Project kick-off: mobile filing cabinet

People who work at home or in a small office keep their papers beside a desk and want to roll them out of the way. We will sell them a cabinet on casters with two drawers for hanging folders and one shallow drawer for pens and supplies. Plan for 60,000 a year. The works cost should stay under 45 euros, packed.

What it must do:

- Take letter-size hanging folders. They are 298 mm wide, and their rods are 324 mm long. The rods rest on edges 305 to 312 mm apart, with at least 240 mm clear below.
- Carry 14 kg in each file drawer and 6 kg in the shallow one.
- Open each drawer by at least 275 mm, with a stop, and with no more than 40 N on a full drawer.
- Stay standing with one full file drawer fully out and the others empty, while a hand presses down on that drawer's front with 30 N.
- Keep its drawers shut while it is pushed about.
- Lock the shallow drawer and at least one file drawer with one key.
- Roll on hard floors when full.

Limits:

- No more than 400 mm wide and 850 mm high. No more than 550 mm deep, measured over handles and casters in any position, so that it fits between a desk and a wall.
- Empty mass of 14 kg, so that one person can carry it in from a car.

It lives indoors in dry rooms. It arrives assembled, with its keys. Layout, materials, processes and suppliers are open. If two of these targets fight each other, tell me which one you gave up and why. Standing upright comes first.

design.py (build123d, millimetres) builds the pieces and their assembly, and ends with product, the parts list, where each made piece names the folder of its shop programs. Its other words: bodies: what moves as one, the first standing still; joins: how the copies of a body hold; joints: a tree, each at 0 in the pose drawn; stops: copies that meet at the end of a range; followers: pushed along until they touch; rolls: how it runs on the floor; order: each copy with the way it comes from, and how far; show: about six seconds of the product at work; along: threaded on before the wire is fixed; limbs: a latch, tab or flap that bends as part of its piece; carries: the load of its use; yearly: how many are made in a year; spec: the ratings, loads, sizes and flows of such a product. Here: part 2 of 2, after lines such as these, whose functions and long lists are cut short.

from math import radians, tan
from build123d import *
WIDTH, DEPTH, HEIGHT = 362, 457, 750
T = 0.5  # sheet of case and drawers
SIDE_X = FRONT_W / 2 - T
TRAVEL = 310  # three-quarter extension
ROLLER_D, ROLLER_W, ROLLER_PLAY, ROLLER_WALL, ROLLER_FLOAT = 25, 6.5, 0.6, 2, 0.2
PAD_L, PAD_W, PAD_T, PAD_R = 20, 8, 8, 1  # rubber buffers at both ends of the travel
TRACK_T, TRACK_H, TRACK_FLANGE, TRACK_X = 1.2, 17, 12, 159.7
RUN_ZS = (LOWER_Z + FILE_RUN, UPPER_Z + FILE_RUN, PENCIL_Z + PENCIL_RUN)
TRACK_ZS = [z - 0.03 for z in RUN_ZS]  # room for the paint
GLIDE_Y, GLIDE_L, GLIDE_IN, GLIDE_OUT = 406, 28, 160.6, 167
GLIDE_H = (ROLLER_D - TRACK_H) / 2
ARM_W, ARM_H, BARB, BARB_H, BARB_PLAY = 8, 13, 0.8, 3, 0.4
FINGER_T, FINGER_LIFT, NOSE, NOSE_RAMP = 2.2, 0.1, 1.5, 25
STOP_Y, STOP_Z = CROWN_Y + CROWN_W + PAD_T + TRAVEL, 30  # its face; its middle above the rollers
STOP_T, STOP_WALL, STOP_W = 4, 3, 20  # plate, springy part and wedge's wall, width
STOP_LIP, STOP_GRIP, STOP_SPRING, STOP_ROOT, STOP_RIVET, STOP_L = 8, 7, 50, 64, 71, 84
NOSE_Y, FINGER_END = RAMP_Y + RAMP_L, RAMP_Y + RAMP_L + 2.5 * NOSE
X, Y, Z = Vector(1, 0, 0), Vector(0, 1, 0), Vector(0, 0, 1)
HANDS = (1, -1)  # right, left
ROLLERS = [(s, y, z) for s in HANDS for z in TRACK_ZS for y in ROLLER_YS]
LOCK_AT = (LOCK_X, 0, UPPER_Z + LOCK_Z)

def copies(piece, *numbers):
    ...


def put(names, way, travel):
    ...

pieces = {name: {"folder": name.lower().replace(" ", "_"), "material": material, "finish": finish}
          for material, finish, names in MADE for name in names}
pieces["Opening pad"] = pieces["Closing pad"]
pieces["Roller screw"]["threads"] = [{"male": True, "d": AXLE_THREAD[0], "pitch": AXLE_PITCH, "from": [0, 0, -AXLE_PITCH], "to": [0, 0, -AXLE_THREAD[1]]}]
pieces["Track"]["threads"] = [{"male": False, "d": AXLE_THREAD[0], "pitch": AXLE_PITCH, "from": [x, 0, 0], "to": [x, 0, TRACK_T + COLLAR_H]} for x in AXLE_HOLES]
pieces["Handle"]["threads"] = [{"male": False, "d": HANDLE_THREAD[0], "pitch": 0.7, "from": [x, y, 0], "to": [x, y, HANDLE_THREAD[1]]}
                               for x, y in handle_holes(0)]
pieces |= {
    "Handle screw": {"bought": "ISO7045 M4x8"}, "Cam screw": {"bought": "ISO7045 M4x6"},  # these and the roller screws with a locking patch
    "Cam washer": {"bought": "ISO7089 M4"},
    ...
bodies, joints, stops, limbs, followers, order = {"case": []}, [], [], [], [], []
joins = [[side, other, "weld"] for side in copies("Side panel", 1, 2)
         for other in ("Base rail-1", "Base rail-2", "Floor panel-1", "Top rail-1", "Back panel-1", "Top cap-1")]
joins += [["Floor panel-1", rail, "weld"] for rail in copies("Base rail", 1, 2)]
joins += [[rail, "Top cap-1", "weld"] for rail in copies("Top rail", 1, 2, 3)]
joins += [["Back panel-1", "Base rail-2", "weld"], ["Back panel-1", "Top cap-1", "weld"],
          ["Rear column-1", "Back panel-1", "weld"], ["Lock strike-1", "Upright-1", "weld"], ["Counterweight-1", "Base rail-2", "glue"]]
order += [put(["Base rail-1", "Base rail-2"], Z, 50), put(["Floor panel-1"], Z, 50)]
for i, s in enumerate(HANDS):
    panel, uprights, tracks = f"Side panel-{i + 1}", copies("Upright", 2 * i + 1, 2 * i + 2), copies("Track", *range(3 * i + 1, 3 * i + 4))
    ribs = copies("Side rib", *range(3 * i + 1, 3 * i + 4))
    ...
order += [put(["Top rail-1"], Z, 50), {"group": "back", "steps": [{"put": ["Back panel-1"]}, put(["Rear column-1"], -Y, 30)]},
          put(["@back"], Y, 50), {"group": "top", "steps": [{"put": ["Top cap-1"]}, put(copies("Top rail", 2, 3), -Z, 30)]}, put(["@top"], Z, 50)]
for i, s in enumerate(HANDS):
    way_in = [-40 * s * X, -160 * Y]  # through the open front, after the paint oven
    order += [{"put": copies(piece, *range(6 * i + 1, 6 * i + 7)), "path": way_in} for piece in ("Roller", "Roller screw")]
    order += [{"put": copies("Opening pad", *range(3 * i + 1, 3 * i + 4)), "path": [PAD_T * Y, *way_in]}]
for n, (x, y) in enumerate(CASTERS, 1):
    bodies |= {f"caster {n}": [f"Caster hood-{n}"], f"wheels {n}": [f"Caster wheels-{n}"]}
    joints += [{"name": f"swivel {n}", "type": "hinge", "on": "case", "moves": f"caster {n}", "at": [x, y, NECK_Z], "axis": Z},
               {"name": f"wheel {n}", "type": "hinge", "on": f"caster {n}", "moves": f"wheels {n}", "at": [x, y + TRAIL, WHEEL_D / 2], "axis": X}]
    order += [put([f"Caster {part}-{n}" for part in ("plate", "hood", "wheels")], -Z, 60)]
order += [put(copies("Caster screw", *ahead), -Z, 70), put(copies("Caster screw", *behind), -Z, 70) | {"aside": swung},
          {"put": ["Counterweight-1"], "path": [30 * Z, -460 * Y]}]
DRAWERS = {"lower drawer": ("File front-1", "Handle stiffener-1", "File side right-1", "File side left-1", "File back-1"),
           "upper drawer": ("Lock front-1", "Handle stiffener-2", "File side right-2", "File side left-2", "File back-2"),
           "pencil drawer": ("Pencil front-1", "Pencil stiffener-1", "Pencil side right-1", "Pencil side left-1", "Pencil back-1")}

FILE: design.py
for n, (drawer, (front, stiffener, *sides, back)) in enumerate(DRAWERS.items(), 1):
    bottom, screws = f"Drawer bottom-{n}", copies("Handle screw", 2 * n - 1, 2 * n)
    runners, tabs, rivets, pads = (copies(piece, n, n + 3) for piece in ("Runner", "Stop tab", "Tab rivet", "Closing pad"))
    glides = [f"Glide right-{n}", f"Glide left-{n}"]
    bodies[drawer] = [front, stiffener, *sides, *runners, *tabs, *rivets, back, bottom, *pads, *screws, *glides, f"Handle-{n}"]
    joints += [{"name": drawer, "type": "slide", "on": "case", "moves": drawer, "at": [0, 0, TRACK_ZS[n - 1]], "axis": -Y, "range": [0, TRAVEL]}]
    stops += [{"joint": drawer, "at": 0, "between": [pads[0], f"Track-{n}"]},
              {"joint": drawer, "at": TRAVEL, "between": [f"latch of {tabs[0]}", f"Opening pad-{n}"]}]
    joins += [[side, other, "weld"] for side, runner in zip(sides, runners) for other in (runner, front, bottom, back)]
    joins += [[back, bottom, "weld"], [bottom, front, "weld"], [stiffener, front, "weld"]]
    joins += [[pad, runner, "glue"] for pad, runner in zip(pads, runners)] + [[glide, side, "snap"] for glide, side in zip(glides, sides)]
    joins += [[rivet, side, "stake"] for rivet, side in zip(rivets, sides)]
    steps = [{"put": [bottom, stiffener]},  # into the welding jig
             *[put([name], s * X, 30) for names in (sides, runners) for name, s in zip(names, HANDS)], put([back], Y, 30), put([front], -Y, 50),
             *[{"put": [glide], "path": [-(BARB_H + 1) * Z, 30 * s * X]} for glide, s in zip(glides, HANDS)],
             *[{"put": [pad], "path": [PAD_T * Y, 20 * s * X]} for pad, s in zip(pads, HANDS)],
             *[{"put": [name], "path": [-30 * s * X, 100 * Z]} for names in (tabs, rivets) for name, s in zip(names, HANDS)],
             put([f"Handle-{n}"], -Y, 30), {"put": screws, "path": [60 * Y, 300 * Z]}]
    if drawer == "upper drawer":
        bodies[drawer] += ["Lock body-1"]
        steps += [put(["Lock body-1", "Lock plug-1"], -Y, 30),
                  {"put": ["Lock cam-1"], "path": [3 * Y, -20 * X, 40 * Y, 60 * Z]},
                  *[{"put": [name], "path": [40 * Y, 60 * Z]} for name in ("Cam washer-1", "Cam screw-1")]]
    if drawer == "pencil drawer":
        joins += [[stiffener, runner, "weld"] for runner in runners]
        bodies[drawer] += copies("Key", 1, 2)
        joins += [[key, bottom, "rests"] for key in copies("Key", 1, 2)]
        steps += [put(copies("Key", 1, 2), Z, 90)]
    order += [{"group": drawer, "steps": steps}, {"put": [f"@{drawer}"], "path": [ROLLER_PLAY / 2 * Z, -480 * Y]}]
    for glide, s, track in zip(glides, HANDS, copies("Track", n, n + 3)):
        xs, detent = sorted([s * GLIDE_IN, s * GLIDE_OUT]), f"detent of {glide}"
        limbs += [{"name": detent, "of": glide, "box": [[xs[0] - 1, GLIDE_L / 2, -2], [xs[1] + 1, FINGER_END + 1, GLIDE_H]],
                   "at": [s * GLIDE_OUT, GLIDE_Y + GLIDE_L / 2, RUN_ZS[n - 1] + (TRACK_H + FINGER_T) / 2 + FINGER_LIFT],
                   "axis": X, "range": [0, 4]}]
        followers += [{"joint": detent, "between": [detent, track], "toward": -1}]
    for tab, s in zip(tabs, HANDS):
        hinge = STOP_ROOT - 1  # the root of its springy part; the range draws the wedge in behind the post
        limbs += [{"name": f"latch of {tab}", "of": tab, "box": [[-STOP_W, -STOP_W, -STOP_W], [hinge, STOP_W, STOP_W]],
                   "at": [s * (SIDE_X - T - STOP_T + STOP_WALL / 2), STOP_Y + hinge, RUN_ZS[n - 1] + STOP_Z], "axis": -s * Z, "range": [0, 8.5]}]

for n, (s, y, z) in enumerate(ROLLERS, 1):
    bodies[f"roller {n}"] = [f"Roller-{n}"]
    joints += [{"name": f"roller {n}", "type": "hinge", "on": "case", "moves": f"roller {n}", "at": [s * (TRACK_X - ROLLER_W / 2), y, z], "axis": X}]

# Lock: the cam swings up through the strike and its own front into the pencil front; the wafers hold the plug.
# It turns only with a key in; at 90, with both drawers shut, it bars their slides
bodies["plug"] = ["Lock plug-1", "Lock cam-1", "Cam washer-1", "Cam screw-1"]
joints += [{"name": "lock", "type": "hinge", "on": "upper drawer", "moves": "plug", "at": LOCK_AT, "axis": Y, "range": [0, 90],
            "holds_by": ["Lock plug-1", "Lock body-1"]}]
stops += [{"joint": "lock", "at": angle, "between": ["Lock plug-1", "Lock body-1"]} for angle in (0, 90)]
joins += [["Lock body-1", "Lock front-1", "snap"]]

product = {
    "name": "Mobile three-drawer filing cabinet", "yearly": 60000,
    "pieces": pieces, "bodies": bodies, "joins": joins, "joints": joints, "stops": stops,
    "limbs": limbs, "followers": followers, "order": order,
    "rolls": {"along": -Y, "wheels": [[f"wheel {n}", f"Caster wheels-{n}"] for n in range(1, 5)]},
    "carries": [*[{"on": [f"File side right-{n}", f"File side left-{n}"], "newtons": 156} for n in (1, 2)],  # hanging folders
                {"on": ["Drawer bottom-3"], "newtons": 76}],
    "spec": {"size": [WIDTH, None, HEIGHT], "grams": 14000},
    "show": [{"move": {"roll": 150}, "seconds": 0.8},
             *[{"move": {drawer: out}, "seconds": 0.8} for drawer in DRAWERS for out in (TRAVEL, 0)],
             {"move": {"lock": 90}, "seconds": 0.7}, {"move": {"lock": 0}, "seconds": 0.5}],
}
